We lease service equipment to hotel chains and are tendering for a delivery robot. Night staff lose hours carrying meals, towels and parcels to rooms. The robot takes two separate orders per trip, rides the lift, opens only the right compartment at the guest's door and returns to its dock.

It works indoors on carpet and polished stone, among guests and luggage. Drinks will be spilt in it. Compartments must stay locked when power fails. A person must be able to stop it at once and then roll it away by hand. The stop function follows ISO 13482. It must look tidy, with no exposed hinges or handles.

Our works-cost aim is €3,000 per robot, with tooling recovered over three years. The maker should be an established equipment builder with machining, sheet-metal, plastics and assembly shops, and regular suppliers of castings, forgings, profiles, rubber, springs, electronics and coatings.

| Need | Target or limit |
|---|---|
| Yearly number | 3,000 |
| Size, doors shut | 520 wide, 620 deep, 1,200 mm high at most |
| Mass, empty | 55 kg at most |
| Load | 10 kg in each of two compartments |
| Room for goods | 65 litres in all, 250 mm clear height |
| Turning | on the spot in a 700 mm passage |
| Open doors | at most 120 mm outside the body's sides |
| Door movement | 3 s at most; 80 N at most on a trapped hand |
| Travel | 0.8 m/s, 7° ramps, 10 mm edges |
| Stopping | within 0.5 m, also down the ramp and without power |
| Shift | 9 h, at a mean draw of 56 W |
| Existing docks | 48 V, 3 A; two level contacts 20 mm apart, centred 122 mm above the floor |

The designer's answer:

**What the corridor asks**

I take 48 kg for the robot, so 68 kg loaded. On 7° it pulls back with 68 × 9.81 × sin 7° = 81 N. The drive, the brakes and the grip must all beat that. The passage and door limits settle the plan.

**Stack the cabins, turn about the middle**

Two cabins 390 mm wide can't stand side by side within 520 mm, so they are stacked above a low base. Each has about 0.127 m² of floor and 0.296 m mean height: 37 litres.

| Choice | Taken | Rejected |
|---|---|---|
| Drive wheels | Mid-length: the farthest corner is about 300 mm from the turning centre, a 0.6 m circle | At the rear, 170 mm further back: about a 0.9 m circle, too big for the passage |
| Doors | Curved leaves on four-bar linkages: about 90 mm outside the body when open | Plain hinge at the leaf's rear edge: about 170 mm outside at 100° |
| Wheel load | Rockers that share the body's weight | Wheels on preloaded springs: grip doesn't grow with the goods |
| Lidar | In a slot under the doors | On the head: it looks over luggage |

**Keeping grip over lift sills**

Each swing arm is a rocker with a drive wheel at its nose and a castor under its tail. The body stands on the two pivots and two front castors. The pivot is 40 mm behind the axle and the trailing castor touches 191 mm behind it, so the tyre takes 151/191 = 79 % of the pivot's load. A self-centring damper holds the arm level and stops it at 6° each way.

Bought hub motors need no gearbox. The ramp asks 81 × 0.0865 / 2 = 3.5 N m each; they are rated at 6 and peak at 18. At 0.8 m/s they turn at 88 rpm, against 205 available. Over half of the weight lies on the tyres, so the climb asks a friction of at most 81 / (0.5 × 68 × 9.81) = 0.24; wet stone and carpet are to be tested. Their spring-applied brakes hold 2 × 7 / 0.0865 = 162 N, twice the ramp's pull. A release button frees them from the pack for rolling by hand.

**Opening without a hinge in sight**

A crank 98 mm long swings 100° and carries the leaf out round its corner, while a follower sets its angle. A 15 rpm worm gearmotor drives it through 24 and 48 teeth: 45°/s, or 2.2 s. If a leaf weighs 1.5 kg, the ramp asks only 1.5 × 9.81 × sin 7° × 0.098 = 0.18 N m of the 1.6 rated; the rest is for friction and the seal.

Torque at the crank is limited to 3.0 N m. Near shut, the leaf's rear edge closes about 50 mm per radian, so it presses with 3.0 / 0.050 = 60 N. A slip hub protects the gears if someone forces an unlocked leaf. A spring drops a 6 mm bolt into the crank and a solenoid only withdraws it, so locking needs no power.

**A frame that leaves the front open**

A 5 mm steel base plate carries four pillars, a 5 mm aluminium deck and four posts. All eight uprights come from one 30 × 14 mm extrusion. The 4 mm middle deck overhangs its supports to leave the cabin mouth clear. The main deck is closed over the electronics, and a 16 mm soft sill makes each cabin floor a tray.

**Where the cost aim decides**

Moulds serve 9,000 robots in three years, so one costing €45,000 would add €5 per piece. That favours injection moulding over thermoforming: ribs, tabs and pegs come with the cover instead of being trimmed and glued by hand. Large plates stay laser-cut, while small links needed several times per robot earn a blanking tool. Carriers, cranks and followers serve the left doors turned over.

| Pieces | Material | Process and what it asks |
|---|---|---|
| Outer covers | ABS | Injection moulded, painted; 3 mm walls, draft |
| Leaves | PC-ABS | Injection moulded, painted; no undercut |
| Cabin liners | HIPS | Injection moulded; roof slopes so the floor stays level |
| Skirt, band | ABS | Injection moulded in black |
| Brow window, lenses | PC | Injection moulded |
| Bumper, sills, fan ducts | EPDM | Compression moulded |
| Partitions | ABS | Laser-cut sheet; flat |
| Base plate | S235 | Laser-cut, powder coated |
| Decks, back plate, battery lid | 5052-H32 | Laser-cut, bent where needed |
| Drive plates, most brackets | DC01 | Mostly laser-cut and bent; zinc |
| Swing arms, cranks, followers, carriers | S355 | Blanked; arms and carriers bent |
| Door shafts | S355 | Turned, flats milled |
| Posts, pillars | 6063-T6 | Extruded, sawn, drilled |
| Axle clamps, pivot blocks | 6061-T6 | Sawn bar, then milled or reamed |
| Pinions, gear sectors | Sintered steel | Pressed; flat tooth faces |

**Power, stopping and wires**

The 48 V, 12 Ah pack holds 576 Wh and lies low between the wheels. I estimate 64 W driving and 45 W standing. With six tenths driving the mean is 0.6 × 64 + 0.4 × 45 = 56.4 W, and nine tenths of the pack lasts 9.2 h.

The stop button has two contacts. Each opens its own relay for the wheels and for the doors, one switch in the brakes' return and one safety input of the servo drive.

Power climbs one side of the back plate and data the other. The leaves carry no wires. Motors, castors, dampers, battery, computers, sensors, locks, screen and switches are bought.

**Building and reaching it again**

The front castors, front pillars and complete wheel arms go on the base plate, then the electronics on the battery lid. The battery enters from below. The main deck follows, then the lower doors and their drives, the middle deck and the upper doors. The cabins slide in from behind before the rear posts and back plate close the frame. Shells, head and base covers come last, then the bumper.

Four screws release the battery tray. Four in the lidar slot release the front base cover. Plugs in the cabin roofs give a driver access to the door motors' screws.

**Check against the brief**

| Target | Verdict |
|---|---|
| 3,000 a year | Met by the processes chosen |
| Size | Met: 459 × 549 × 1,081 mm; 71 mm of depth left for a longer base |
| Mass | Met as drawn: 48 kg |
| Load | 10 kg per cabin; deck sag to be tested |
| Room for goods | Met: about 74 litres; 279 mm under the partition rail at the back |
| Turning | Met: about 0.6 m circle; to be checked with the longer base |
| Open doors | Met: about 90 mm |
| Door time | Met: 2.2 s |
| Trapped hand | About 60 N near shut; to be tested through the stroke |
| 0.8 m/s, 7° | Drive torque is enough: 3.5 N m of 6; running onto a ramp with all goods at the back missed above about 0.6 m/s by estimate, so the robot slows to 0.5 m/s there; to be tested |
| 10 mm edge | Missed from rest on stone; with a run, to be tested |
| Stopping | 0.5 × 68 × 0.8² / (162 − 81) = 0.27 m down the ramp if the tyres grip, which braking downhill unloads, plus brake delay. Even 0.5 m needs 81 + 0.5 × 68 × 0.8² / 0.5 = 125 N of grip, which isn't shown: the tyres' load must be worked out, and the front castors moved forward if it is too small; then to be tested |
| 9 h, 56 W | 9.2 h from a new pack, 56.4 W before the safety-rated lidar, drop sensors and any ballast: no margin on draw; missed once the pack has lost about 2 % of its capacity, so it must be larger; to be tested |
| Docks | Contacts met: at 112 and 132 mm. Full charge not shown: the pack needs more than 48 V and has no step-up, so the buyer must give the docks' true voltage, and a step-up must be added if that is too low |
| ISO 13482 | Missed until a safety-rated lidar and drop sensors can stop the wheels; the rest to be tested |
| Locked without power; rolled by hand | Locks met: spring-driven bolts. The brakes release only while the pack has charge; for a flat pack they need a mechanical release |
| Spilt drinks | 16 mm sill and closed deck; to be tested |
| No exposed hinges or handles | Met with the doors shut |
| Right compartment, lift, return | Each cabin has its own motors and locks; lift calls and docking not shown, the hotels' lift interface must be asked for |
| €3,000 | Not costed: parts, labour and tooling must be added up before release; moulded covers, shared links and one extrusion serve it, the safety-rated lidar works against it |

These are the weak spots, all still open:

- From rest, a 10 mm edge needs a tyre friction of about 0.76 by estimate. On stone the robot must back off and take a run. Larger front castors must lower that figure. Those drawn swing within a few millimetres of the skirt, so the nose must grow with them.
- With all goods at the back, the body may lean back on its dampers when it runs onto a 7° ramp at more than an estimated 0.6 m/s. So ramps are marked on the robot's map, and the controller slows it to 0.5 m/s at their foot, where the jolt has 0.5² / 0.6² = 69 % of that energy, and then lets it climb at 0.8 m/s. The buyer hasn't agreed to this yet; failing that, the arms' pivots must move back.
- Pushed backward at 950 mm height, the empty robot starts to lean at an estimated 35 N and tips at about 95 N. The rear castors must move back and the tail with them, which gains 48 × 9.81 × 0.01 / 0.95 = 5 N per 10 mm; the turning circle limits this, so low ballast may have to help, within the 7 kg left under the mass limit, which all the additions share.
- The middle deck's front edge may sink up to 1.9 mm, where the band clears the lower leaves by 2.5 mm. At the leaves' rear corners that gap is only 1.0 mm. The sag there must be worked out with the tolerances, and the deck stiffened if they touch.
- The bumper senses contact; it is no crush zone for full speed. A safety-rated lidar must open the wheels' side of the stop circuit early enough to stop the robot before contact, but not the doors' side, since they open with a guest close by; it may break the €3,000 by itself, and what it adds to the draw must be saved elsewhere.
- There is no separate drop sensor. The brow camera sees the floor from about 0.5 m ahead. Drop sensors in the nose must open the same circuit at a stair edge, looking further ahead than the tested stopping distance.

The model that follows doesn't have the larger front castors, the rear castors further back, the longer base, the safety-rated lidar or the drop sensors yet. Their sizes and places have to be worked out together, since they share the room in the nose and tail and the turning circle limits both. The larger pack and the brakes' mechanical release are missing too. I hold back the model's release until they are in it, the points above are closed and the run onto a ramp is tested at 0.5 m/s.

design.py (build123d, millimetres) builds the pieces and their assembly, and ends with product, the parts list, where each made piece names the folder of its shop programs. Its other words: bodies: what moves as one, the first standing still; joins: how the copies of a body hold; joints: a tree, each at 0 in the pose drawn; stops: copies that meet at the end of a range; loops: pins that close a linkage; couples: gears, screws, belts and cables; rolls: how it runs on the floor; springs: their two ends; order: each copy with the way it comes from, and how far; show: about six seconds of the product at work; along: threaded on before the wire is fixed; bends: pressed aside as the other moves; carries: the load of its use; yearly: how many are made in a year; spec: the ratings, loads, sizes and flows of such a product; drives: what moves each axis; tools: tool points with their payload; harnesses: wires and cables with their ends, holds and runs, cut to length. Part 1 of 4:

FILE: design.py
"""Hotel delivery robot: two cabins behind four powered leaves, on a base with two drive wheels and four castors."""
import functools
import math

from build123d import *


UP, DOWN, FRONT, REAR, RIGHT, LEFT = (0, 0, 1), (0, 0, -1), (0, -1, 0), (0, 1, 0), (1, 0, 0), (-1, 0, 0)
SIDES = (1, -1)  # right, left
STANDING, HANGING = (Align.CENTER, Align.CENTER, Align.MIN), (Align.CENTER, Align.CENTER, Align.MAX)
CLEAR = {3: 3.4, 4: 4.5, 5: 5.5, 6: 6.6}
SINK_D, SMALL_SINK_D = 11.2, 6.72  # ISO 10642 M5 and M3
CLINCH_HOLE = {3: 4.2, 4: 5.4, 5: 6.4}
FAR = 320  # beyond every cover

# ---- Skin. A row: front y and z, rear y and z, half width, y of the widest line, fullness in front and behind.
WALL, SEAM, DRAFT = 3, 0.4, 0.6
TOWER = ((-271, 240, 267, 240, 227, -60, 2.95, 4.0),
         (-271, 440, 266, 440, 227, -60, 2.95, 3.9),
         (-271, 620, 261, 620, 227, -60, 2.95, 3.7),
         (-270, 750, 254, 750, 225, -60, 2.95, 3.6),
         (-270, 820, 249, 822, 224, -60, 2.95, 3.5),
         (-269, 855, 246, 860, 224, -60, 2.95, 3.5),
         (-267, 880, 214, 867, 223, -62, 2.95, 3.2),
         (-265, 898, 180, 873, 222, -68, 2.95, 2.8),
         (-260, 920, 170, 918, 219, -72, 2.95, 2.8),
         (-253, 943, 138, 966, 212, -77, 2.95, 2.7),
         (-247, 956, 106, 1003, 201, -80, 3.0, 2.8),
         (-241, 966, 119, 1024, 201, -85, 3.0, 3.1),
         (-232, 977, 98, 1058, 196, -88, 3.1, 3.2),
         (-222, 986, 52, 1080, 186, -97, 3.4, 3.5),
         (-207, 997, -4, 1081.5, 170, -106, 3.8, 3.8))
BASE = ((-272, 60, 269, 60, 229.5, -60, 2.95, 4.0),
        (-271.3, 120, 268.3, 120, 228.8, -60, 2.95, 4.0),
        (-270.8, 165, 267.8, 165, 228.3, -60, 2.95, 4.0),
        (-270.4, 192, 267.4, 192, 228, -60, 2.95, 4.0),
        (-270, 208, 267, 208, 227.7, -60, 2.95, 4.0),
        (-257, 218, 255, 218, 219, -60, 2.95, 4.0),
        (-240, 229, 240, 229, 205, -60, 2.95, 4.0))
TAIL = (*BASE[:2], (-271, 190, 267.6, 190, 228.1, -60, 2.95, 4.0), (-271, 270, 266.7, 270, 227, -60, 2.95, 4.0))
SKIRT = ((-251, 28, 255, 28, 221, -20, 3.1, 3.6),
         (-263, 42, 267, 42, 228.6, -20, 3.1, 3.6),
         (-264, 62, 268, 62, 229, -20, 3.1, 3.6),
         (-264.5, 86, 268.5, 86, 229.4, -20, 3.1, 3.6),
         (-265, 112, 269, 112, 229.8, -20, 3.1, 3.6))
BUMPER = tuple((front - 5, front_z, rear, rear_z, half - 14.5, widest, 3.65, full_rear) for front, front_z, rear, rear_z, half, widest, _, full_rear in SKIRT)  # it leads the painted covers by 8, and its ends run out into the skirt
BAND = ((-271, 580, 262, 580, 227.2, -60, 2.95, 3.7), (-270, 616, 261, 616, 226.2, -60, 2.95, 3.7))

# ---- Covers
SKIRT_Z, SKIRT_TOP, BUMPER_Z, BUMPER_TOP, BUMPER_OUT = 28, 72, 54, 103, 10
STEP_Y = (-153, -138)  # the black steps down behind the bumper
SWITCH_STRIP_Z, SWITCH_STRIP, SWITCH_STRIP_END = 80, (16, 4), -192
SLOT_FLOOR, SLOT_TOP, SLOT_END, SLOT_SCREW_Z, SLOT_SEAT_Z = 225, 250.5, 45, 240, 246
SLOT_RAMP_Z, SLOT_RAMP = 235, 25  # the slot's floor rises toward its ends
SHELL_Z, SHELL_SEAM_X = 254, 160
RIB_T, LAP, LAP_GAP = 1.6, 6, 0.3
SIDE_RIB_Z, REAR_RIB_Z = (340, 443, 545, 690, 801), (295, 480, 660, 820)
WING_LAP_TOP, WING_PAD, WING_PAD_Z = 190, (15, 12, 120), 145
LEAF_Z = ((255, 585.5), (611.5, 953))
LEAF_GAP, LEAF_RIM, JAMB_RIM = 1.2, 9, 8
LEAF_EDGE_Y, LEAF_KNEE_Z, LEAF_TOP_Y = -129, 850, -172  # the upper leaves' rear edges slant forward above the knee
BAND_Z, BAND_TOP = 588, 609
BROW_Z = 956
HEAD_SEAM = ((-FAR, BROW_Z), (-166, BROW_Z), (-60, 1002), (125, 1034), (FAR, 1034))
BROW_WINDOW = ((66, 938), (82, 963))  # half width and height of its lower and upper edge
BROW_FACE_Y, BROW_BOW, BROW_DEPTH = -245, 520, 6
# Dents, as a point on each face and the way it looks.
CAMERA_SCOOP = (((100, -264, 177), (0, -0.2, 1)), ((148, -246, 179), (-0.2, -0.77, 0.6)))
NECK_SCOOP = (((196, 0, 960), (1, 0.12, 0.23)), ((202, -55, 976), (0.7, 0.17, -0.7)), ((210, -55, 944), (0.7, 0.3, 0.64)))
LENS = ((-247, 0), (-222, 11), (-163, 11), (-155, 0))  # y, and height above the cover's lower edge
GLASS_SLOPE, GLASS_SIZE, GLASS_T, LEDGE_T = 23, (340, 226), 2, 2.5
GLASS = Plane(Pos(0, -103, 1035) * Rot(GLASS_SLOPE, 0, 0))
DISPLAY, DISPLAY_SHIFT = (268, 160, 7), -6  # 11.6 inch panel, active area 257 x 144
POWER_BUTTON = (0, 30, 1076)
STOP_BUTTON, RELEASE_BUTTON = (0, 148, 984), (0, 170, 936)

# ---- Running gear
PLATE_Z, PLATE_T = 31, 5
PLATE_TOP = PLATE_Z + PLATE_T
TYRE_D, TYRE_W, TRACK = 173, 45, 380
AXLE_Z, AXLE_D, AXLE_FLAT = TYRE_D / 2, 16, 7
# Each swing arm is a rocker from a drive wheel to a rear castor. The body stands on the two pivots and the front castors, so the tyres take over half of the weight, empty or loaded.
ARM_X, ARM_W, ARM_T, ARM_SWING = 130, 70, 3, 6  # the swing covers the foot and the crest of a 7 degree ramp
ARM_Z, ARM_FLAT, ARM_CASTOR_Y = AXLE_Z + AXLE_FLAT, ARM_W - 4 * ARM_T, 171
PIVOT_Y, PIVOT_Z, PIVOT_D = 40, 43, 10  # far enough back to keep the front castors down in a loaded start on 7 degrees; low, so that the wheel's torque changes its load little
PIVOT_BLOCK, PIVOT_HOLES = (ARM_W - 2 * ARM_T - 2, 40, 16), (38, 26)
DAMPER_Y, DAMPER_Z, HANGER_Y, DAMPER_TOP, HANGER = 104, 76, 82, 210, (32, 30)
DAMPER_LONG, DAMPER_L, DAMPER_SHORT = (abs(Vector(0, DAMPER_Y - PIVOT_Y, DAMPER_Z - PIVOT_Z).rotate(Axis.X, a) - (0, HANGER_Y - PIVOT_Y, DAMPER_TOP - PIVOT_Z)) for a in (-ARM_SWING, 0, ARM_SWING))
DAMPER_LEAN = math.degrees(math.atan2(DAMPER_Y - HANGER_Y, DAMPER_TOP - DAMPER_Z))
SPRING_SEATS, DAMPER_GLAND, DAMPER_PISTON = (32, 104), (64, 72), 34
ARM_CHEEK_Y, ARM_RELIEF = 14, 4
CLAMP, CLAMP_Y, CLAMP_HOLES = (ARM_FLAT, 60, 20), 7, (44, 46)
CLAMP_NIP = 0.1  # the axle's flat stands so far proud of the clamp: the screws spring the nose over it, then seat the clamp on the arm
AXLE_COLLAR, AXLE_END, BRAKE_D = ARM_X + CLAMP[0] / 2 - TRACK / 2, -90, 78
CASTOR_X, CASTOR_Y, CASTOR_H, CASTOR_D, CASTOR_TRAIL, CASTOR_HOLES = 116, 173, ARM_Z, 75, 20, (54, 44)
BRIDGE_T, BRIDGE_W, BRIDGE_BEND, BRIDGE_HOLES = 5, 76, 7.5, (52, 52)

# ---- Frame
POST, PORT_PITCH, POST_TOP, FRONT_POST_TOP = (30, 14), 18, 850, 898
DECK_Z, DECK_T, MID_T, SHEET_T = 256, 5, 4, 2  # the middle deck overhangs its posts, and holds the band clear of the lower leaves under a full load
DECK_TOP = DECK_Z + DECK_T
TIER = 358
TIERS = (0, TIER)
FRONT_PILLAR, REAR_PILLAR, FRONT_POST, REAR_POST = (87, -63), (194, 100), (209, -106), (140, 160)
BACK_Y = REAR_POST[1] + POST[1] / 2
SPACER_L, TAB_T = 45, 2
SHELL_TAB_Z, BACK_SCREW_Z, LEG_SCREW_Z, MID_SCREW_Z = (335, 560, 795), (295, 630, 835), (452, 514), 601
LEG_PIN_Z, LEG_PIN_D = (464, 528), 3
PILLAR_HOLE_Z = (PLATE_TOP + DECK_Z - SLOT_SCREW_Z, (PLATE_TOP + DECK_Z) / 2, SLOT_SCREW_Z)  # alike from either end
STAY_X, STAY_T, STAY_FOOT = FRONT_PILLAR[0] + POST[1] / 2, 4, (-CASTOR_Y - 24, 28 - CASTOR_Y)
HEAD_FRONT, HEAD_REAR, HEAD_SLIDE, HEAD_TAB_W, STRAP_PITCH, STUD_L = (146, -172), (55, -22), 16, 20, 23, 2.2
DRIVE_BACK_Y, DRIVE_SIDE_Y, DRIVE_FLANGE = -38, (-148, -50), 15  # the flanges that stiffen the drive plates under the head
PEG_Y, PEG_D, PEG_REACH, PEG_HOLE = -78, 4, 6, 8
CABLE_HOLE, GROMMET_BORE = (88, 196), 18

# ---- Cabins and doors (lower right; the others are mirrored or one tier up)
CABIN_W, CABIN_H, CABIN_MOUTH, CABIN_BACK, LINER_T = 390, 300, -222, 143.5, 2.5
CABIN_FLOOR = DECK_TOP + LINER_T
RAIL_L, RAIL_FLOOR, PARTITION_T = 330, 3.5, 4
SILL_Y, SILL_FOOT, SILL_LIP = -207, (8, 2), (2.4, 16)  # width and height of each
GUIDE_PINS, GUIDE_PIN, GUIDE_GAP = (4.4, -234.5), (4, 12), 4.8
KEEPER_T, KEEPER_GAP = 5, 0.5
PARTITION_Z = DECK_TOP + KEEPER_T
SHAFT, ELBOW, LEAF_PIN = (186, -141), (149, -131), (130, -222)
FOLLOWER_PIN, FOLLOWER_POST = (24, -230), (144, -74)
DOOR_SWING, LINK_T, LINK_W, BUSH_D, BUSH_FLANGE, END_PLAY = 100, 3, 18, 8, 0.5, 0.3
LOW_CRANK_T, CRANK_BOSS = 5, 23  # the low crank alone bears 330 N on an open leaf
SHAFT_D, SHAFT_SEAT, SHAFT_FLATS, JOURNAL_D, BEARING_D, BEARING_FLANGE = 12, 11.5, 8, 6, 13, 1.1
LOW_CRANK_Z, TOP_CRANK_Z, FOLLOWER_Z, DRIVE_Z = 265, 574, 567.5, 586
DRIVE_TOP = DRIVE_Z + SHEET_T
POST_L = DRIVE_TOP - FOLLOWER_Z - LINK_T - BUSH_FLANGE
CARRIER_Y, CARRIER_X, CARRIER_FOOT, CARRIER_TOP = -246, (12, 102), LOW_CRANK_Z + LOW_CRANK_T + BUSH_FLANGE, TOP_CRANK_Z - BUSH_FLANGE - END_PLAY
CARRIER_Z, CARRIER_H = (CARRIER_FOOT + CARRIER_TOP) / 2, CARRIER_TOP - CARRIER_FOOT
DOOR_SEAL, SQUEEZE = (10, 15, 150), 0.3
PARTITION_PAD, PAD_SQUEEZE = (4, 40, 4), 1
CARRIER_HOLES = [(x, z) for x in (27, 87) for z in (-124, 124)]
PANEL_T, PANEL_H = 2.5, 292
MODULE, SECTOR_TEETH, PINION_TEETH, SECTOR_T, PINION_T, BACKLASH = 1, 48, 24, 5, 4, 0.1
PINION_Z, SLIP_D, SLIP_FACE, SLIP_FLANGE, SECTOR_RIM = 580, 10, 19, 1.5, 19.5
MOTOR_X = SHAFT[0] - MODULE * (SECTOR_TEETH + PINION_TEETH) / 2
MOTOR_HOLES = [(x, y) for x in (9, -24) for y in (-9, 9)]  # 370-size worm gearbox: M3 on 33 x 18
MOTOR_PLATE_T, MOTOR_PLATE_HOLES, FITTED_D = 3, [(-40, 0), (8, 20.5), (8, -20.5)], 5  # right and left each use two of the holes
MOTOR_SHAFT_L, MOTOR_SHOULDER, MOTOR_WAY_OUT, PLUG_D = 9.5, 3.5, 45, 12
LOCK_SEAT, LOCK_STROKE, LOCK_NOSE, BOLT_D, BOLT_HOLE = (-27, -27), 5, 10, 6, 7.5  # the seat lies on the motor plate
LOCK, LOCK_LANDING = (MOTOR_X + LOCK_SEAT[0], SHAFT[1] + LOCK_SEAT[1]), (119, -154)  # until the leaf is within 1 mm of shut, the bolt lands on the crank and its switch stays open
CRANK_TAIL, STANDOFF_D = (176, -93), 7.1
NIP_GUARD = (160, -157)  # a pin that keeps a finger out of the mesh
SECTOR_ENDS = [360 / SECTOR_TEETH * (k + 0.5) for k in (8, 25)]
MAGNET_R, SECTOR_MIDDLE = 15, sum(SECTOR_ENDS) / 2  # magnet and shaft flats are square to the middle, so one sector serves both sides
FAN_Z, FAN_SIZE, VENT_EYE, LAMP = 400, 40, 6, (30, 515)
VENT_Y, DUCT_T = 246, 1.8

# ---- Electrics
BATTERY, BATTERY_LEAD_Y, BATTERY_PAD = (120, 240, 110), 110, (90, 24, 12)
SHELF_Z, SHELF_HALF, SHELF_LEGS = 150, 78, ((-32, 26), (84, 26))
SHELF_TOP = SHELF_Z + SHEET_T
STANDOFF_L, BOARD_T, BOARD_EDGE = 10, 1.6, 5
POWER_BOARD, CONTROL_BOARD, DOOR_BOARD = (164, 90), (86, 80), (100, 70)
POWER_AT, CONTROL_AT, DOOR_BOARD_Z = (-50, 171), (87, 171), 460
COMPUTER, COMPUTER_Y, SERVO, SERVO_Y = (110, 90, 32), -50, (140, 80, 30), 65
SCREEN_COMPUTER, SCREEN_COMPUTER_Y = (84, 64, 18), -105
RESISTOR, RESISTOR_HOLES = (15, 50, 16), [(-10.7, -19.85), (10.7, 19.85)]  # HS50 case
TOUCH_X, TOUCH_BOARD = 145, (14, 24, 6)
LIDAR_Y, LIDAR_Z, LIDAR_D, LIDAR_WALL_Y = -203, 206, 58, -165
CAMERA_TAB, CAMERA_YAW, CAMERA_SLOPE, CAMERA = (51, -220), 34, 60, (40, 14, 10)
CAMERA_SLOT, CAMERA_SLOT_R = (35, 9), 1.5
BROW_TAB_Y, BROW_TILT, BROW_CAMERA = -218.5, 32, (74, 14, 11)  # it sees the floor from 0.5 m ahead of the bumper
SONAR_TAB, SONAR_YAW, SONAR_Z, SONAR_PITCH = (104, -236), 14, 156, 27
RAIL_Z = CASTOR_H + BRIDGE_T
PANEL_Y = 245
CONTACT_Z, CONTACT_BLOCK, CONTACT, CONTACT_LEG, CONTACT_PITCH = 122, (84, 44, 21), (64, 10, 1), 18, 20
SERVICE_X, SERVICE_Z, SPEAKER_X, SPEAKER_Z = 20, 222, 88, 200
# The boards' sockets, from pin 1 on.
LINK_NETS = ("+12V", "GND", "CANH", "CANL", "RELAY_A", "RELAY_B", "DRIVE_SENSE", "BATT_SENSE", "STOP_A_SENSE", "DOCK_SENSE", "STOP_B_SENSE", "MOTOR_SENSE", "BRAKE_PWM", "HOLD", "CHARGE_OFF")
BUS_NETS = ("+24V", "VMOTOR", "GND", "CANH", "CANL")
STOP_NETS, RELEASE_NETS, START_NETS = ("+12V", "COIL_A", "+12V", "COIL_B"), ("RELEASE", "BRAKE_HI", "BRAKE_LO", "GND"), ("OFF", "GND")
SAFETY_NETS, BRAKE_NETS = ("COIL_B", "COIL_A", "GND", None), ("BRAKE_HI", "BRAKE_LO")
SERVO_NETS, SERIAL_NETS = ("CANH", "CANL", "GND"), ("GND", "TX", "RX", None)
FRONT_NETS = ("+5V", "TRIG_R", "ECHO_R", "GND", "+5V", "TRIG_L", "ECHO_L", "GND", "BUMPER", "GND", "+12V", "LAMPS", "+12V", "LAMPS")


def leaf_nets(side):
    return f"MOTOR_{side}2", f"MOTOR_{side}1", "+3V3", "GND", f"ENC_{side}A", f"ENC_{side}B", "+5V", "GND", f"SHUT_{side}", "+5V", "GND", f"OPEN_{side}", "+24V", f"LOCK_{side}", f"BOLT_{side}", "GND"


# ======== Helpers

def seat(x, y, z, way=UP):
    """A place whose z axis points the given way: a screw's head lies on that side."""
    return Plane((x, y, z), x_dir=(0, 1, 0) if way[0] else (1, 0, 0), z_dir=way).location


def paired(spots):
    return [(s * x, *rest) for s in SIDES for x, *rest in spots]


def symmetric(half):
    """A whole outline from its right half."""
    return [*half, *[(-x, *rest) for x, *rest in reversed(half) if x]]


def corners(width, depth):
    return [(i * width / 2, i * j * depth / 2) for i in SIDES for j in SIDES]


def polar(radius, angle):
    return radius * math.cos(math.radians(angle)), radius * math.sin(math.radians(angle))


def lean(length, angle=DRAFT):
    return length * math.tan(math.radians(angle))


def block(x=(-FAR, FAR), y=(-FAR, FAR), z=(0, 1200)):
    return Solid.make_box(x[1] - x[0], y[1] - y[0], z[1] - z[0], Plane((x[0], y[0], z[0])))


def outline(points, radius=0, plane=Plane.XY):
    """A polygon with rounded corners; a point's third number is a radius of its own."""
    flat = [p[:2] for p in points]
    turn = sum(a[0] * b[1] - a[1] * b[0] for a, b in zip(flat, flat[1:] + flat[:1]))
    with BuildSketch(plane) as sketch:
        Polygon(*(flat if turn > 0 else flat[::-1]), align=None)
        for x, y, *own in points:
            if r := (own[0] if own else radius):
                fillet(sketch.vertices().sort_by_distance((x, y, 0))[0], r)
    return sketch.sketch


def across(points, x=(-FAR, FAR)):
    """A side view (y, z) drawn out along x."""
    return Solid.extrude(outline(points, plane=Plane.YZ.offset(x[0])).face(), (x[1] - x[0], 0, 0))


def between(*sketches):
    return Solid.make_loft([s.face().outer_wire() for s in sketches], ruled=True)


def holes(places, d, reach=12):
    """Drills the piece being built along the z axis of each place."""
    with Locations(*places):
        Cylinder(d / 2, 2 * reach, mode=Mode.SUBTRACT)


def cone(place, d, length, draft=1.0):
    """A drafted boss or well that widens from its place along z."""
    return Solid.make_cone(d / 2, d / 2 + lean(length, draft), length, Plane(place))


def well(place, inset, length=60):
    """The room of a sunk screw seat in a cover; the place is under the screw's head."""
    return cone(place * Pos(0, 0, -inset), 10 + 1.4 * inset, length)


def bend_frame(at, heading):
    return Plane(at, x_dir=(*polar(1, heading), 0), z_dir=(*polar(1, heading - 90), 0))


def flange(at, heading, width, t, *legs, radius=None):
    """Sheet that goes on from an edge (at: the middle of its underside) through bends, of radius t as a rule; a leg is (angle, straight length), up positive."""
    frame, pieces = bend_frame(at, heading).location * Pos(0, t / 2), []
    section = Face.make_rect(t, width, Plane.YZ)
    for angle, length in legs:
        centre = Pos(0, math.copysign((radius or t) + t / 2, angle))
        hinge = Axis(centre.position, (0, 0, math.copysign(1, angle)))
        pieces.append(frame * Solid.revolve(section, abs(angle), hinge))
        frame = frame * centre * Rot(0, 0, angle) * centre.inverse()
        pieces.append(frame * Solid.extrude(section, (length, 0, 0)))
        frame = frame * Pos(length, 0)
    return pieces


def flange_face(at, heading, t, angle, along):
    """A place on the outer face of such a flange, so far beyond its bend; x runs along the bend."""
    way = math.copysign(1, angle)
    frame = Plane(bend_frame(at, heading).location * Pos(0, t / 2 + 1.5 * t * way) * Rot(0, 0, angle) * Pos(along, -2 * t * way))
    return Plane(frame.origin, x_dir=-frame.z_dir, z_dir=frame.y_dir * -way).location


def ring(row, count=48):
    front, front_z, rear, rear_z, half, widest, full_front, full_rear = row
    points = []
    for k in range(count):
        c, s = polar(1, 360 * k / count)
        n, depth = (full_rear, rear - widest) if c > 0 else (full_front, widest - front)
        r = (abs(s) ** n + abs(c) ** n) ** (-1 / n)
        y = widest + depth * r * c
        points.append(Vector(-half * r * s, y, front_z + (rear_z - front_z) * (y - front) / (rear - front)))
    return points


def loop(points):
    return Wire([Edge.make_spline(points, periodic=True, parameters=list(range(len(points) + 1)))])


def eased(rows, steps=3):
    """Sections on a smooth curve that the rows steer."""
    rows = [[2 * a - b for a, b in zip(*rows[:2])], *rows, [2 * b - a for a, b in zip(*rows[-2:])]]
    spans = [(k, j / steps) for k in range(len(rows) - 2) for j in range(steps)]
    spots = [(0, 0.5), *[s for s in spans if 0.5 < sum(s) < len(rows) - 2.5], (len(rows) - 3, 0.5)]
    return [[((1 - t) ** 2 * (a + b) + t * t * (b + c)) / 2 + 2 * t * (1 - t) * b for a, b, c in zip(*rows[k:k + 3])] for k, t in spots]


@functools.cache
def skin(rows, inset=0):
    """The solid inside a lofted skin, or that much further in."""
    grid, wires = [ring(r) for r in eased(rows)], []
    for i, points in enumerate(grid):
        square = Vector(1, 0, 0).cross(points[0] - points[len(points) // 2])
        rises = [b - a for a, b in zip(grid[i - 1], grid[i + 1])] if 0 < i < len(grid) - 1 else [square] * len(points)
        runs = [points[(j + 1) % len(points)] - points[j - 1] for j in range(len(points))]
        moved = [p - run.cross(rise).normalized() * inset for p, run, rise in zip(points, runs, rises)]
        wires.append(loop(moved[9:] + moved[:9]))
    return Solid.make_loft(wires)


def glass_outline(margin=0):
    a, b = GLASS_SIZE[0] / 2 + margin, GLASS_SIZE[1] / 2 + margin
    return Face(loop(ring((-b, 0, b, 0, a, 0, 3.6, 3.6))))


def gear_outline(teeth):
    """Involute teeth of 20 degrees, the first along x."""
    pitch = MODULE * teeth / 2
    base, root, tip = pitch * math.cos(math.radians(20)), pitch - 1.25 * MODULE, pitch + MODULE
    roll = lambda r: math.degrees(math.tan(a := math.acos(min(base / r, 1))) - a)
    half = lambda r: 90 / teeth - math.degrees(BACKLASH / 2 / pitch) + roll(pitch) - roll(r)
    with BuildSketch() as sketch:
        with BuildLine():
            for a in (360 * k / teeth for k in range(teeth)):
                for s in SIDES:
                    ThreePointArc(*[polar(r, a + s * half(r)) for r in (root, pitch, tip)])
                Line(polar(tip, a - half(tip)), polar(tip, a + half(tip)))
                Line(polar(root, a + half(root)), polar(root, a + 360 / teeth - half(root)))
        make_face()
    return sketch.sketch


def rib(z, way, edge, depth=30):
    """A level, drafted rib that thickens from its free edge toward a cover's wall."""
    root = RIB_T / 2 + lean(depth)
    section = outline([(edge, z - RIB_T / 2), (edge + depth, z - root), (edge + depth, z + root), (edge, z + RIB_T / 2)], plane=Plane.XZ if way == RIGHT else Plane.YZ).face()
    along = section.normal_at() * FAR
    return Solid.extrude(section.translate(-along), 2 * along)


def mirrored(part):
    with BuildPart() as other:
        add(part.mirror(Plane.YZ))
    return other.part


# ======== Places

ARMS = [Pos(s * ARM_X, 0, 0) for s in SIDES]
HUBS = [Pos(s * TRACK / 2, 0, AXLE_Z) * Rot(0, 0, 90 - 90 * s) for s in SIDES]
DAMPERS = [arm * Pos(0, DAMPER_Y, DAMPER_Z) * Rot(DAMPER_LEAN, 0, 0) for arm in ARMS]
PIVOT_BLOCKS, HANGERS = ([arm * Pos(0, y, z) for arm in ARMS] for y, z in ((PIVOT_Y, PLATE_TOP), (HANGER_Y, DECK_Z)))
BRIDGE_AT = Pos(0, -CASTOR_Y, PLATE_TOP)
CASTORS = [Pos(s * x, y, CASTOR_H) for x, y in ((CASTOR_X, -CASTOR_Y), (ARM_X, ARM_CASTOR_Y)) for s in SIDES]
CASTOR_PLATES = [*CASTORS[:2], *[p * Rot(0, 0, 90) for p in CASTORS[2:]]]
PILLARS = [*[Pos(x, y, PLATE_TOP) * Rot(0, 0, 90) for x, y in paired([FRONT_PILLAR])], *[Pos(x, y, PLATE_TOP) for x, y in paired([REAR_PILLAR])]]
POSTS = [*[Pos(x, y, DECK_TOP) * Rot(0, 0, 90) for x, y in paired([FRONT_POST])], *[Pos(x, y, DECK_TOP) for x, y in paired([REAR_POST])]]
DOORS = [(s, rise) for rise in TIERS for s in SIDES]
LOW_CAMERAS = [flange_face((s * CAMERA_TAB[0], CAMERA_TAB[1], LIDAR_Z - SHEET_T), s * CAMERA_YAW - 90, SHEET_T, -CAMERA_SLOPE, 18) for s in SIDES]
LOW_WINDOWS = [p * Pos(0, 0, CAMERA[2] + 1.5 + WALL) for p in LOW_CAMERAS]
SONARS = [flange_face((s * SONAR_TAB[0], SONAR_TAB[1], RAIL_Z), s * SONAR_YAW - 90, SHEET_T, 90, SONAR_Z - RAIL_Z - 2 * SHEET_T) for s in SIDES]
CORNER_LAMPS = [Pos(s * 170, -203, RAIL_Z + SHEET_T) * Rot(0, 0, s * 48) for s in SIDES]
BROW_CAMERA_AT = flange_face((0, BROW_TAB_Y, DRIVE_TOP + TIER), -90, SHEET_T, 90 - BROW_TILT, 12)
BOARDS = {"power": Pos(*POWER_AT, SHELF_Z + STANDOFF_L), "control": Pos(*CONTROL_AT, SHELF_Z + STANDOFF_L)}
DOOR_BOARDS = [seat(0, BACK_Y + STANDOFF_L, DOOR_BOARD_Z + rise, REAR) * Rot(0, 0, 180) for rise in TIERS]
FANS = [seat(0, BACK_Y + SHEET_T, FAN_Z + rise, REAR) for rise in TIERS]
SPEAKERS = [seat(s * SPEAKER_X, PANEL_Y - SHEET_T, SPEAKER_Z, FRONT) for s in SIDES]
CONTACT_AT = seat(0, PANEL_Y, CONTACT_Z, REAR)
END_SENSORS = [tuple(Vector(SHAFT) + Vector(polar(MAGNET_R, SECTOR_MIDDLE + turn)))[:2] for turn in (0, DOOR_SWING)]
DOOR_STOP = tuple(Vector(CRANK_TAIL) + (Vector(CRANK_TAIL) - Vector(SHAFT)).normalized().rotate(Axis.Z, -90) * (LINK_W + STANDOFF_D) / 2)[:2]


def at_doors(spot, z, way=UP):
    return [seat(s * spot[0], spot[1], z + rise, way) for s, rise in DOORS]


def on_doors(spot, z, t=0):
    """For flat pieces that serve the left doors turned over."""
    return [Pos(s * spot[0], spot[1], z + rise + t * (s < 0)) * Rot(0, 90 - 90 * s, 0) for s, rise in DOORS]


def on_shafts(z, angle=0):
    return [Pos(s * SHAFT[0], SHAFT[1], z + rise) * Rot(0, 0, angle + (180 - 2 * SECTOR_MIDDLE) * (s < 0)) for s, rise in DOORS]


def board_holes(size):
    width, depth = (side - 2 * BOARD_EDGE for side in size)
    return corners(width, depth) + [(0, s * depth / 2) for s in SIDES if width > 120]


MOTOR_PLATES = [Pos(s * MOTOR_X, SHAFT[1], DRIVE_TOP + rise) * Rot(0, 0, 90 - 90 * s) for s, rise in DOORS]
MOTORS = [p * Pos(0, 0, MOTOR_PLATE_T) for p in MOTOR_PLATES]

COMPUTER_AT, SERVO_AT, SCREEN_COMPUTER_AT = Pos(0, COMPUTER_Y, SHELF_TOP), Pos(0, SERVO_Y, SHELF_TOP), Pos(0, SCREEN_COMPUTER_Y, DRIVE_TOP + TIER)
LIDAR_AT, DISPLAY_AT = Pos(0, LIDAR_Y, LIDAR_Z), GLASS.location * Pos(0, DISPLAY_SHIFT, -GLASS_T)
RESISTOR_AT = Pos(-135, -62, PLATE_TOP)


def side_ports(size, way, **ports):
    """Sockets in one side of a case: the plug, and its place along that side."""
    return {name: (plug, seat(way[0] * size[0] / 2 or along, way[1] * size[1] / 2 or along, 0.6 * size[2], way)) for name, (plug, along) in ports.items()}


# The bought units' sockets
COMPUTER_PORTS = {**side_ports(COMPUTER, FRONT, right=("USB-A", 28), lidar=("JST GH 4", 0), left=("USB-A", -28)), **side_ports(COMPUTER, RIGHT, net=("RJ45", 12), brow=("USB-A", 32)),
                  **side_ports(COMPUTER, REAR, supply=("JST XH 2", -32), sound=("JST GH 4", -10), serial=("JST PH 4", 12))}
SERVO_PORTS = {**side_ports(SERVO, RIGHT, right_phases=("MR30", 5), right_encoder=("JST GH 7", -20)),
               **side_ports(SERVO, LEFT, left_phases=("MR30", 5), left_encoder=("JST GH 7", -20), resistor=("JST VH 2", -33)),
               **side_ports(SERVO, REAR, can=("JST PH 3", 60), safety=("JST PH 4", -33)), "supply": ("XT30", Pos(-56, 28, SERVO[2]))}
SCREEN_PORTS = {**side_ports(SCREEN_COMPUTER, REAR, supply=("JST XH 2", -32), button=("JST GH 2", -17), aerial=("SMA", 0), net=("RJ45", 25)),
                **side_ports(SCREEN_COMPUTER, FRONT, panel=("FFC 40", 0)), **side_ports(SCREEN_COMPUTER, RIGHT, touch=("JST GH 4", 18))}
UNDERSIDE = seat(0, 0, 0, DOWN)
SERIAL_PORT, CAMERA_PORT, BROW_PORT = ("JST GH 4", UNDERSIDE), ("USB-C", UNDERSIDE), ("USB-C", Pos(30, 0) * UNDERSIDE)
MOTOR_PORT, DISPLAY_PORT = ("JST PH 6", seat(-74, 0, 12.5, LEFT)), ("FFC 40", seat(0, -3, -DISPLAY[2] - 1.5, FRONT))
TOUCH_PORT = ("JST GH 4", seat(TOUCH_X, 0, -GLASS_T - TOUCH_BOARD[2], DOWN))

# Screws: each place is under a head.
CASTOR_SCREWS = [p * seat(x, y, -2.5, DOWN) for p in CASTOR_PLATES for x, y in corners(*CASTOR_HOLES)]
BRIDGE_SCREWS = [BRIDGE_AT * Pos(x, y, BRIDGE_T) for x, y in corners(*BRIDGE_HOLES)]
PIVOT_SCREWS = [p * seat(x, y, -PLATE_T, DOWN) for p in PIVOT_BLOCKS for x, y in corners(*PIVOT_HOLES)]
HANGER_SCREWS = [p * seat(0, 8 * s, -SHEET_T, DOWN) for p in HANGERS for s in SIDES]
CLAMP_SCREWS = [p * Pos(x, CLAMP_Y + y, ARM_Z + ARM_T) for p in ARMS for x, y in corners(*CLAMP_HOLES)]
STAY_SCREWS = [seat(s * (STAY_X + STAY_T), FRONT_PILLAR[1], z, (s, 0, 0)) for s in SIDES for z in PILLAR_HOLE_Z[:2]]
STAY_FOOT_SCREWS = [Pos(x, y, RAIL_Z + STAY_T) for x, y in paired([(STAY_X + 18, 15 * s - CASTOR_Y) for s in SIDES])]
BACK_FOOT_SCREWS = [Pos(x, y, DECK_TOP + SHEET_T) for x, y in paired([(REAR_POST[0] + 8 * s, BACK_Y + 12) for s in SIDES])]
RESISTOR_SCREWS = [RESISTOR_AT * Pos(x, y, 2) for x, y in RESISTOR_HOLES]
TRAY_SCREWS = [seat(x, y, PLATE_Z - SHEET_T, DOWN) for x, y in corners(144, 178)]
SHELF_SCREWS = [Pos(x, y, PLATE_TOP + SHEET_T) for x, y in paired([(SHELF_HALF + 9, y) for y, _ in SHELF_LEGS])]
PILLAR_SCREWS = [p * seat(s * PORT_PITCH / 2, 0, -PLATE_T, DOWN) for p in PILLARS for s in SIDES]
DECK_SCREWS = [p * Pos(s * PORT_PITCH / 2, 0, DECK_TOP - PLATE_TOP) for p in PILLARS for s in SIDES]
POST_SCREWS = [p * seat(s * PORT_PITCH / 2, 0, -DECK_T, DOWN) for p in POSTS[:2] for s in SIDES]
SKIRT_SCREWS = [seat(x, y, SKIRT_Z, DOWN) for x, y in paired([(40, -232), (197, -125), (197, 125), (56, 236)])]
RAIL_SCREWS = [Pos(x, y, RAIL_Z + SHEET_T) for x, y in paired([(CASTOR_X, -CASTOR_Y - 32)])]
PANEL_FOOT_SCREWS = [Pos(x, y, PLATE_TOP + SHEET_T) for x, y in paired([(32, PANEL_Y - 16)])]
PANEL_TOP_SCREWS = [Pos(x, y, DECK_TOP) for x, y in paired([(55, PANEL_Y - 14)])]
LIDAR_BRACKET_SCREWS = [seat(x, y, DECK_Z - SHEET_T, DOWN) for x, y in paired([(40, LIDAR_WALL_Y + 15)])]
LIDAR_SCREWS = [seat(x, LIDAR_Y + y, LIDAR_Z - SHEET_T, DOWN) for x, y in corners(32, 32)]
MID_SCREWS = [*[seat(s * (FRONT_POST[0] + POST[1] / 2), FRONT_POST[1], MID_SCREW_Z, (s, 0, 0)) for s in SIDES], *[seat(s * REAR_POST[0], BACK_Y, MID_SCREW_Z, REAR) for s in SIDES]]
LEG_SCREWS, LEG_PINS = ([seat(s * (FRONT_POST[0] + POST[1] / 2), FRONT_POST[1], z + rise, (s, 0, 0)) for s, rise in DOORS for z in heights] for heights in (LEG_SCREW_Z, LEG_PIN_Z))
BACK_SCREWS = [seat(s * REAR_POST[0], BACK_Y + SHEET_T, z, REAR) for s in SIDES for z in BACK_SCREW_Z]
LINER_SCREWS = [seat(x, BACK_Y + SHEET_T, z + rise, REAR) for rise in TIERS for x, z in paired([(60, 310), (60, 472)])]
BAND_SCREWS = [seat(x, y, BAND_TOP - WALL, DOWN) for x, y in paired([(60, -244), (172, -198)])]
MOTOR_SCREWS = [p * seat(x, y, 0, DOWN) for p in MOTOR_PLATES for x, y in MOTOR_HOLES]
MOTOR_PLATE_SCREWS = [seat(s * (MOTOR_X + x), SHAFT[1] + y, DRIVE_Z + rise, DOWN) for s, rise in DOORS for x, y in MOTOR_PLATE_HOLES[:2]]
KEEPER_SCREWS = [Pos(x, y, DECK_TOP + KEEPER_T + rise) for rise in TIERS for x, y in paired([(15, -245)])]
BROW_BRACKET_SCREWS = [Pos(x, y, DRIVE_TOP + TIER + SHEET_T) for x, y in paired([(14, -172)])]
SHELL_TOP_SCREWS = [Pos(x, y, DRIVE_TOP + TIER + TAB_T) for x, y in paired([(178, -72)])]
SHELL_FOOT_SCREWS = [seat(x, y, DECK_Z - TAB_T, DOWN) for x, y in paired([(197, -104)])]
PEGS = [seat(s * (FRONT_POST[0] - POST[1] / 2), PEG_Y, MID_SCREW_Z, (s, 0, 0)) for s in SIDES]
SHELL_SPACERS = [seat(s * REAR_POST[0], BACK_Y + SHEET_T + TAB_T, z, REAR) for s in SIDES for z in SHELL_TAB_Z]
SLOT_SPACERS = [seat(s * REAR_PILLAR[0], REAR_PILLAR[1] - POST[1] / 2, SLOT_SCREW_Z, FRONT) for s in SIDES]
HEAD_FEET = [Pos(x, y, DRIVE_TOP + TIER) for x, y in paired([HEAD_FRONT]) + paired([HEAD_REAR])]
HEAD_SPACERS = HEAD_FEET[:2]
HEAD_LOCK_SCREWS, STRAP_SCREWS = ([seat(x, DRIVE_BACK_Y + SHEET_T, DRIVE_TOP + TIER + z, REAR) for x, _ in paired([HEAD_REAR])] for z in (STRAP_PITCH / 2, -STRAP_PITCH / 2))
REAR_SHELL_SCREWS, HEAD_SCREWS = ([p * Pos(0, 0, SPACER_L + WALL) for p in spacers] for spacers in (SHELL_SPACERS, HEAD_FEET))
SLOT_SCREWS, NOSE_SCREWS = ([seat(s * x, y - WALL - lean(SLOT_SEAT_Z - SLOT_SCREW_Z + 2), SLOT_SCREW_Z, FRONT) for s in SIDES] for x, y in ((REAR_PILLAR[0], SLOT_END + WALL), (43, LIDAR_WALL_Y)))
TAIL_SCREWS = [seat(x, PANEL_Y + WALL, z, REAR) for x, z in paired([(120, 236), (120, 112)])]
COMPUTER_SCREWS = [Pos(x, COMPUTER_Y + y, SHELF_TOP + 2) for x, y in corners(COMPUTER[0] + 12, COMPUTER[1] - 10)]
SERVO_SCREWS = [Pos(x, SERVO_Y + y, SHELF_TOP + 2) for x, y in corners(90, SERVO[1] + 12)]
SCREEN_COMPUTER_SCREWS = [Pos(x, SCREEN_COMPUTER_Y + y, DRIVE_TOP + TIER + 2) for x, y in corners(70, SCREEN_COMPUTER[1] + 12)]
BOARD_SCREWS = [p * Pos(x, y, BOARD_T) for p, size in ((BOARDS["power"], POWER_BOARD), (BOARDS["control"], CONTROL_BOARD), *[(p, DOOR_BOARD) for p in DOOR_BOARDS]) for x, y in board_holes(size)]
BOARD_STANDOFFS = [p * Pos(0, 0, -BOARD_T - STANDOFF_L) for p in BOARD_SCREWS]
SENSOR_HOLES = [(-14, 0), (14, 0)]
SONAR_SCREWS, LOW_CAMERA_SCREWS, BROW_CAMERA_SCREWS = ([p * seat(x, y, -SHEET_T, DOWN) for p in sensors for x, y in SENSOR_HOLES] for sensors in (SONARS, LOW_CAMERAS, [BROW_CAMERA_AT]))
FAN_HOLES, SPEAKER_HOLES, BLOCK_HOLES = [(-16, -16), (16, 16)], [(-21, -21), (21, 21)], [(-50, 0), (50, 0)]
FAN_SCREWS = [p * Pos(x, y, 10) for p in FANS for x, y in FAN_HOLES]
SPEAKER_SCREWS = [p * Pos(x, y, 2) for p in SPEAKERS for x, y in SPEAKER_HOLES]
BLOCK_SCREWS = [CONTACT_AT * Pos(x, y, WALL) for x, y in BLOCK_HOLES]


def behind(screws, clamped, sheet=SHEET_T):
    """The nuts' places on the far face of the sheet."""
    return [p * seat(0, 0, -clamped - sheet, DOWN) for p in screws]


# Self-clinching nuts, by thread and by the copy that they are pressed into.
CLINCHED = {3: {"Battery lid-1": behind(COMPUTER_SCREWS + SERVO_SCREWS, 2), "Rear panel-1": behind(SPEAKER_SCREWS, 2), "Back plate-1": behind(FAN_SCREWS, 10),
                "Drive plate-2": behind(SCREEN_COMPUTER_SCREWS + BROW_BRACKET_SCREWS, 2)},
            4: {"Rear panel-1": behind(TAIL_SCREWS + BLOCK_SCREWS, WALL), "Lidar bracket-1": behind(NOSE_SCREWS, LIDAR_WALL_Y - NOSE_SCREWS[0].position.Y), "Middle deck-1": behind(MID_SCREWS, POST[1], MID_T),
                "Drive plate-1": behind(LEG_SCREWS[:4], POST[1]), "Drive plate-2": behind(LEG_SCREWS[4:], POST[1]) + behind(SHELL_TOP_SCREWS, TAB_T) + behind(STRAP_SCREWS, SHEET_T),
                "Head bracket-1": behind(HEAD_SCREWS[2:], WALL) + behind(HEAD_LOCK_SCREWS, SHEET_T)},
            5: {"Rear panel-1": behind(PANEL_TOP_SCREWS, DECK_T), "Swing arm-1": behind(CASTOR_SCREWS[8:12], 2.5, ARM_T), "Swing arm-2": behind(CASTOR_SCREWS[12:], 2.5, ARM_T)}}
CLINCH_NUTS = {d: [(host, p) for host, places in hosts.items() for p in places] for d, hosts in CLINCHED.items()}


# ======== Covers

def below_head(gap):
    return across([(-FAR, 0), *[(y, z - gap) for y, z in HEAD_SEAM], (FAR, 0)])


def above_skirt(gap):
    return across([(-FAR, BUMPER_TOP + gap), (STEP_Y[0] + gap, BUMPER_TOP + gap), (STEP_Y[1] + gap, SKIRT_TOP + gap), (FAR, SKIRT_TOP + gap), (FAR, 400), (-FAR, 400)])


def door_edge(z):
    return LEAF_EDGE_Y + (LEAF_TOP_Y - LEAF_EDGE_Y) * max(z - LEAF_KNEE_Z, 0) / (BROW_Z - LEAF_KNEE_Z)


def behind_leaves(gap=0):
    return across([(LEAF_EDGE_Y - gap, 0), (LEAF_EDGE_Y - gap, LEAF_KNEE_Z, 60), (door_edge(1100) - gap, 1100), (FAR, 1100), (FAR, 0)])


def brow_outline(y, margin, drop=0):
    """The camera window as seen from the front."""
    (low_x, low_z), (top_x, top_z) = BROW_WINDOW
    return outline(symmetric([(low_x + 0.55 * margin, low_z - margin - drop, 10 + margin), (top_x + 1.8 * margin, top_z + margin, 4 + margin)]), plane=Plane.XZ.offset(-y))


def hollow(faces, bounds, inset):
    """A dent between sloping faces, with blended valleys."""
    with BuildPart() as part:
        add(bounds)
        for face in faces:
            split(bisect_by=face.offset(-inset), keep=Keep.TOP)
        valleys = [e for e in part.edges() if sum(abs(f.to_local_coords(e.center()).Z + inset) < 0.01 for f in faces) == 2]
        fillet(valleys, 8 + inset)
    return part.part


def vent(inner, outer, count):
    with BuildSketch() as sketch:
        Circle(VENT_EYE / 2)
        with PolarLocations((inner + outer) / 2, count):
            SlotOverall(outer - inner, 3.5)
    return sketch.sketch


def leaf_form(tier, inset):
    low, high = LEAF_Z[tier]
    depth = 160
    frames = [outline([(LEAF_GAP + inset - grow, low + inset - grow), (FAR, low + inset - grow), (FAR, high - inset + grow), (LEAF_GAP + inset - grow, high - inset + grow)], plane=Plane.XZ.offset(275 - back))
              for back, grow in ((0, 0), (depth, lean(depth)))]
    with BuildPart() as form:
        add(between(*frames))
        add(skin(TOWER, inset), mode=Mode.INTERSECT)
        if tier:  # the scallop under the camera window
            add(between(brow_outline(-272, 30 + 1.4 * inset, 16 + 0.6 * inset), brow_outline(-240, -2 + 1.4 * inset, -9 + 0.6 * inset)), mode=Mode.SUBTRACT)
    return form.part


@functools.cache
def leaf(tier):
    bosses = [seat(x, CARRIER_Y, CARRIER_Z + TIERS[tier] + z, FRONT) for x, z in CARRIER_HOLES]
    with BuildPart() as part:
        add(leaf_form(tier, 0))
        add(behind_leaves(), mode=Mode.SUBTRACT)
        add(skin(TOWER, LEAF_RIM), mode=Mode.SUBTRACT)
        add(leaf_form(tier, WALL), mode=Mode.SUBTRACT)
        if tier:
            extrude(brow_outline(-200, 1.5), amount=100, mode=Mode.SUBTRACT)
        for place in bosses:
            add(cone(place, 7, 30, DRAFT) & skin(TOWER, WALL / 2))
            add(cone(place, 2.8, 30, -DRAFT) & skin(TOWER, WALL - 0.6), mode=Mode.SUBTRACT)
    return part.part


def make_lower_right_leaf():
    return leaf(0)


def make_lower_left_leaf():
    return mirrored(leaf(0))


def make_upper_right_leaf():
    return leaf(1)


def make_upper_left_leaf():
    return mirrored(leaf(1))


def jamb_room(shift):
    """All that lies behind the bevelled edge which the leaves close against."""
    sections = []
    for z, x, slant in ((230, 220.5, 1.4), (LEAF_KNEE_Z, 216, 1.4), (905, 207.5, 1.0), (935, 196, 0.8), (975, 173, 0.6), (1060, 150, 0.6)):
        y = door_edge(z) + 2 + shift
        sections.append(outline([(100, y), (x, y), (x + 40, y + 40 * slant), (FAR, FAR), (100, FAR)], plane=Plane.XY.offset(z)))
    return between(*sections)


def shell_tab(place, reach, slotted):
    """A tab from a screw outward to the side shell's wall."""
    flat, width, grow = 16, 24, lean(reach - 16, 0.5)
    slot = [(-8, 2.6), (2.3, 2.2, 2), (2.3, -2.2, 2), (-8, -2.6)] if slotted else []
    with BuildPart() as tab:
        with BuildSketch(Plane.XZ):
            Polygon((-8, -TAB_T), (flat, -TAB_T), (reach, -TAB_T - grow), (reach, lean(reach)), (-8, lean(-8)), align=None)
        extrude(amount=width, both=True)
        extrude(outline([(-8, -width / 2 + 2), (reach, -width / 2 - 2), (reach, width / 2 + 2), (-8, width / 2 - 2), *slot]), amount=10, both=True, mode=Mode.INTERSECT)
    return place * tab.part


def seam_lap(count=100):
    """The side shell's tongue, on which the rear shell's edge lies."""
    seam = outline([(40, SHELL_Z + 10), (FAR, SHELL_Z + 10), (FAR, 1005), (40, 1005)], plane=Plane.YZ.offset(SHELL_SEAM_X)).face()
    line = (seam & skin(TOWER, WALL)).edges().sort_by(Axis.Y)[-1]
    inward = math.copysign(90, (line % 0.5).Z)

    def section(x):
        sides = [Edge.make_spline([line @ (k / count) + (line % (k / count)).rotate(Axis.X, inward) * depth + (x, 0, 0) for k in range(count + 1)], parameters=list(range(count + 1)))
                 for depth in (LAP_GAP - lean(x, 1), LAP_GAP + RIB_T + lean(x, 1))]
        return Wire([*sides, *[Edge.make_line(sides[0] @ u, sides[1] @ u) for u in (0, 1)]])
    return Solid.make_loft([section(-LAP), section(2 * LAP)], ruled=True)


def side_form(inset):
    with BuildPart() as form:
        add(skin(TOWER, inset) & block(x=(SHELL_SEAM_X - 25, FAR), z=(SHELL_Z - 10, 1050)))
        add(hollow([Plane(at, z_dir=way) for at, way in NECK_SCOOP], block((150, 235), (-140, 150), (830, 1040)), inset), mode=Mode.SUBTRACT)
    return form.part


def jamb_relief(inset):
    return skin(TOWER, inset) & block(x=(90, FAR), y=(-FAR, LEAF_EDGE_Y + 30), z=(SHELL_Z - 12, 1000))


@functools.cache
def side_moulding():
    with BuildPart() as part:
        add(jamb_room(0) & below_head(SEAM / 2))
        add(block(x=(SHELL_SEAM_X + SEAM / 2, FAR + 1), z=(SHELL_Z - 0.5, 1200)), mode=Mode.INTERSECT)
        add(side_form(0), mode=Mode.INTERSECT)
        add(jamb_relief(JAMB_RIM), mode=Mode.SUBTRACT)
        add(side_form(WALL) & jamb_room(4), mode=Mode.SUBTRACT)
        tabs = [*[shell_tab(p, 80, True) for p in SHELL_SPACERS[:3]], *[shell_tab(p, 36, False) for p in (SHELL_TOP_SCREWS[0], SHELL_FOOT_SCREWS[0])]]
        ribs = [rib(z, RIGHT, FRONT_POST[0] + POST[1] / 2 + LAP_GAP) & jamb_room(2) for z in SIDE_RIB_Z]  # they bear on the front post
        peg = cone(PEGS[0] * Pos(0, 0, -PEG_REACH), PEG_D, 40, DRAFT)
        for feature in (*tabs, *ribs, peg, seam_lap()):
            add(feature & skin(TOWER, WALL - 1))
    return part.part


def make_right_shell():
    with BuildPart() as part:
        add(side_moulding())
        holes([SHELL_TOP_SCREWS[0], SHELL_FOOT_SCREWS[0]], CLEAR[4], 4)
    return part.part


def make_left_shell():
    return mirrored(make_right_shell())


def rear_shell_form(inset):
    with BuildPart() as form:
        add(skin(TOWER, inset) & block(x=(-SHELL_SEAM_X - 20, SHELL_SEAM_X + 20), y=(-40, FAR), z=(SHELL_Z - 10, 1050)))
        add(cone(seat(*STOP_BUTTON, FRONT) * Pos(0, 0, inset), 46 - 2 * inset, 50, 5))
        add(cone(seat(*RELEASE_BUTTON, FRONT) * Pos(0, 0, inset), 32 - 2 * inset, 30, 5))
        add([well(p, inset) for p in REAR_SHELL_SCREWS], mode=Mode.SUBTRACT)
        for rise in TIERS:  # each vent is sunk to a flat, on which its duct seals
            add(between(*[outline([(x, FAN_Z + rise + z) for x, z in corners(58 + 2 * grow, 58 + 2 * grow)], 12 + grow, Plane.XZ.offset(-y))
                          for y, grow in ((VENT_Y + WALL - inset, inset), (290 - inset, inset + 5))]), mode=Mode.SUBTRACT)
    return form.part

def make_rear_shell():
    with BuildPart() as part:
        add(block(x=(-SHELL_SEAM_X + SEAM / 2, SHELL_SEAM_X - SEAM / 2), y=(0, FAR), z=(SHELL_Z - 0.5, 1200)) & below_head(SEAM / 2))
        add(rear_shell_form(0), mode=Mode.INTERSECT)
        add(rear_shell_form(WALL), mode=Mode.SUBTRACT)
        for z in REAR_RIB_Z:
            back = max(p.Y for p, _ in skin(TOWER, WALL).find_intersection_points(Axis((0, 0, z), REAR)))
            add(rib(z, REAR, back - 12) & skin(TOWER, WALL - 1))
        holes(REAR_SHELL_SCREWS, CLEAR[5], 4)
        holes([seat(*STOP_BUTTON, REAR)], 22.3, 5)  # IEC 60947 22 mm push button
        holes([seat(*RELEASE_BUTTON, REAR)], 16.2, 5)
        with BuildSketch(Plane.XZ.offset(-230)):  # vents behind the cabin fans
            with Locations(*[(0, FAN_Z + rise) for rise in TIERS]):
                add(vent(9, 24, 10))
        extrude(amount=-60, mode=Mode.SUBTRACT)
    return part.part


def head_form(inset):
    with BuildPart() as form:
        add(skin(TOWER, inset) & block(z=(BROW_Z - 20, 1200)))
        split(bisect_by=GLASS.offset(-(GLASS_T + LEDGE_T * inset / WALL) if inset else 0), keep=Keep.BOTTOM)
        add([well(p, inset, 110) for p in HEAD_SCREWS], mode=Mode.SUBTRACT)
        add(cone(Pos(POWER_BUTTON) * Pos(0, 0, -inset), 31 + 2 * inset, 15, 10), mode=Mode.SUBTRACT)
    return form.part


def below_head_rim(gap):
    """The two rear screw wells reach down past the seam."""
    return below_head(gap) - block((-80, 80), (-50, 10), (980, 1100))


def make_head_shell():
    with BuildPart() as part:
        add(head_form(0))
        add(below_head_rim(-SEAM / 2), mode=Mode.SUBTRACT)
        add(head_form(WALL), mode=Mode.SUBTRACT)
        extrude(GLASS.offset(-GLASS_T) * Pos(0, -0.5) * glass_outline(0.8), amount=10, dir=UP, mode=Mode.SUBTRACT)
        with BuildSketch(GLASS.offset(-GLASS_T - LEDGE_T / 2)):
            with Locations((0, DISPLAY_SHIFT)):
                RectangleRounded(DISPLAY[0] + 3, DISPLAY[1] + 4, 3)
            with Locations((TOUCH_X - 5, 0)):
                RectangleRounded(TOUCH_BOARD[0] + 14, TOUCH_BOARD[1] + 6, 3)
        extrude(amount=4, dir=UP, both=True, mode=Mode.SUBTRACT)
        extrude(brow_outline(-220, 0.1), amount=60, mode=Mode.SUBTRACT)
        holes(HEAD_SCREWS, CLEAR[5], 4)
        holes([Pos(POWER_BUTTON)], 22.3, 5)
    return part.part


def brow_bow(inset):
    return Solid.make_cylinder(BROW_BOW - inset, 160, Plane((0, BROW_FACE_Y + BROW_BOW, BROW_Z - 80)))


def brow_form(inset):
    return between(brow_outline(-250, -inset - 0.2), brow_outline(-232 + inset, -inset)) & brow_bow(inset)


def make_brow_window():
    with BuildPart() as part:
        add(brow_form(0))
        add(brow_form(1.8), mode=Mode.SUBTRACT)
        add(brow_bow(BROW_DEPTH), mode=Mode.SUBTRACT)
    return part.part


def band_form(inset):
    return skin(BAND, inset) & block(z=(0, BAND_TOP - inset))


def make_band():
    with BuildPart() as part:
        add(band_form(0) & block(y=(-FAR, LEAF_EDGE_Y), z=(BAND_Z, 1200)))
        add(band_form(WALL), mode=Mode.SUBTRACT)
        add(skin(BAND, 38), mode=Mode.SUBTRACT)
        add([cone(p * Pos(0, 0, BAND_TOP - WALL - DECK_TOP - TIER + MID_T), 8, 8) for p in BAND_SCREWS])
        holes(BAND_SCREWS, 3.8)
    return part.part


@functools.cache
def scoop(inset):
    """The hollow that the right-hand low camera looks out of."""
    return hollow([Plane(LOW_WINDOWS[0]), *[Plane(at, z_dir=way) for at, way in CAMERA_SCOOP]], block((2, 240), (-285, -150), (150, 240)), inset)


def slot_wall(inset, top):
    """The wedge behind the lidar that carries the tower, and the ramps at the slot's ends."""
    def plan(z, ramp):
        back = inset + lean(z - SLOT_SEAT_Z)
        side, slope = 225.5 - back, math.radians(SLOT_RAMP)
        wedge = [(58 - 0.6 * back, LIDAR_WALL_Y - WALL + back), (180 - 0.6 * back, SLOT_END + back), (side, SLOT_END + back)]
        front = [(side, SLOT_END - (SLOT_RAMP_Z - z) / math.tan(slope) + inset / math.sin(slope))] if ramp else wedge
        return outline(symmetric([*front, (side, 120)]), plane=Plane.XY.offset(z))
    return [between(plan(200, ramp), plan(top, ramp)) for ramp in (False, True)]


def nose_form(inset):
    with BuildPart() as form:
        add(skin(BASE, inset) & block(y=(-FAR, 100), z=(0, SLOT_FLOOR - inset)))
        add([scoop(inset), mirrored(scoop(inset))], mode=Mode.SUBTRACT)
        add(slot_wall(inset, SLOT_TOP + 2 * inset))
    return form.part


def lens_room(margin, x):
    foot = BUMPER_TOP + 1
    (a, _), (b, rise), (c, _), (d, _) = LENS
    return across([(a - margin, foot - 10 * margin), (a - margin, foot + 2 + margin), (b, foot + rise + margin), (c + margin, foot + rise + margin), (d + margin, foot + 2), (d + margin, foot - 10 * margin)], x)


def behind_slot(gap):
    return across([*[(SLOT_END + WALL + gap + lean(z - SLOT_SEAT_Z), z) for z in (0, 400)], (400, 400), (400, 0)])


def wing_lap(play):
    """The inner half of the rear base cover's wall goes on as a tongue, in a rebate of the front base cover."""
    tongue = behind_slot(1 - LAP - play) & block(y=(0, SLOT_END + 2 * WALL), z=(SKIRT_TOP - 5, WING_LAP_TOP + play))
    return skin(TAIL, (WALL + LAP_GAP - play) / 2) & tongue


def nose_moulding():
    with BuildPart() as part:
        add(above_skirt(1) - behind_slot(-0.02))
        add(nose_form(0), mode=Mode.INTERSECT)
        add(nose_form(WALL), mode=Mode.SUBTRACT)
        with BuildSketch(Plane.XY.offset(SLOT_FLOOR - 8)):  # the cover slides on past the lidar
            with Locations((0, LIDAR_Y + 30)):
                SlotCenterToCenter(60, LIDAR_D + 3, rotation=90)
        extrude(amount=40, taper=-1, mode=Mode.SUBTRACT)
        with BuildSketch(*[Plane(p) for p in LOW_WINDOWS]):  # open along each camera's line of sight
            RectangleRounded(*CAMERA_SLOT, CAMERA_SLOT_R)
        extrude(amount=WALL + 1, both=True, mode=Mode.SUBTRACT)
        add([lens_room(0.1, (-FAR, FAR)), wing_lap(SEAM)], mode=Mode.SUBTRACT)
    return part.part


def make_front_base_cover():
    with BuildPart() as part:
        add(nose_moulding())
        holes([p * Pos(s * SONAR_PITCH / 2, 0, 20) for p in SONARS for s in SIDES], 14)
        holes(NOSE_SCREWS + SLOT_SCREWS, CLEAR[4], 5)
    return part.part


def tail_form(inset):
    pocket = [outline([(x, SERVICE_Z + z) for x, z in corners(80 + 2 * grow, 36 + 2 * grow)], 10 + grow, Plane.XZ.offset(-y)) for y, grow in ((PANEL_Y + WALL + 0.5 - inset, inset), (290 - inset, inset + 5))]
    with BuildPart() as form:
        add(skin(TAIL, inset))
        add([between(*pocket), *[well(p, inset) for p in TAIL_SCREWS]], mode=Mode.SUBTRACT)
    return form.part


def make_rear_base_cover():
    with BuildPart() as part:
        add(tail_form(0) & (behind_slot(SEAM) & block(z=(SKIRT_TOP + 1, SHELL_Z - 1))))
        add(wing_lap(0) & block(z=(SKIRT_TOP + 1, SHELL_Z)))
        add(tail_form(WALL), mode=Mode.SUBTRACT)
        with BuildSketch(Plane.XZ.offset(-PANEL_Y)):
            with Locations((0, CONTACT_Z)):
                RectangleRounded(CONTACT_BLOCK[0] + 3, CONTACT_BLOCK[1] + 3, 7)
            with Locations(*paired([(SERVICE_X, SERVICE_Z)])):
                Circle(13)
            with Locations(*paired([(SPEAKER_X, SPEAKER_Z)])), GridLocations(0, 8, 1, 5):
                SlotOverall(42, 3.5)
        extrude(amount=-40, mode=Mode.SUBTRACT)
        holes(TAIL_SCREWS, CLEAR[5], 4)
    return part.part


@functools.cache
def make_right_lens():
    with BuildPart() as part:
        add(lens_room(0, (0, FAR)) & skin(BASE))
        add(skin(BASE, WALL), mode=Mode.SUBTRACT)
    return part.part


def make_left_lens():
    return mirrored(make_right_lens())
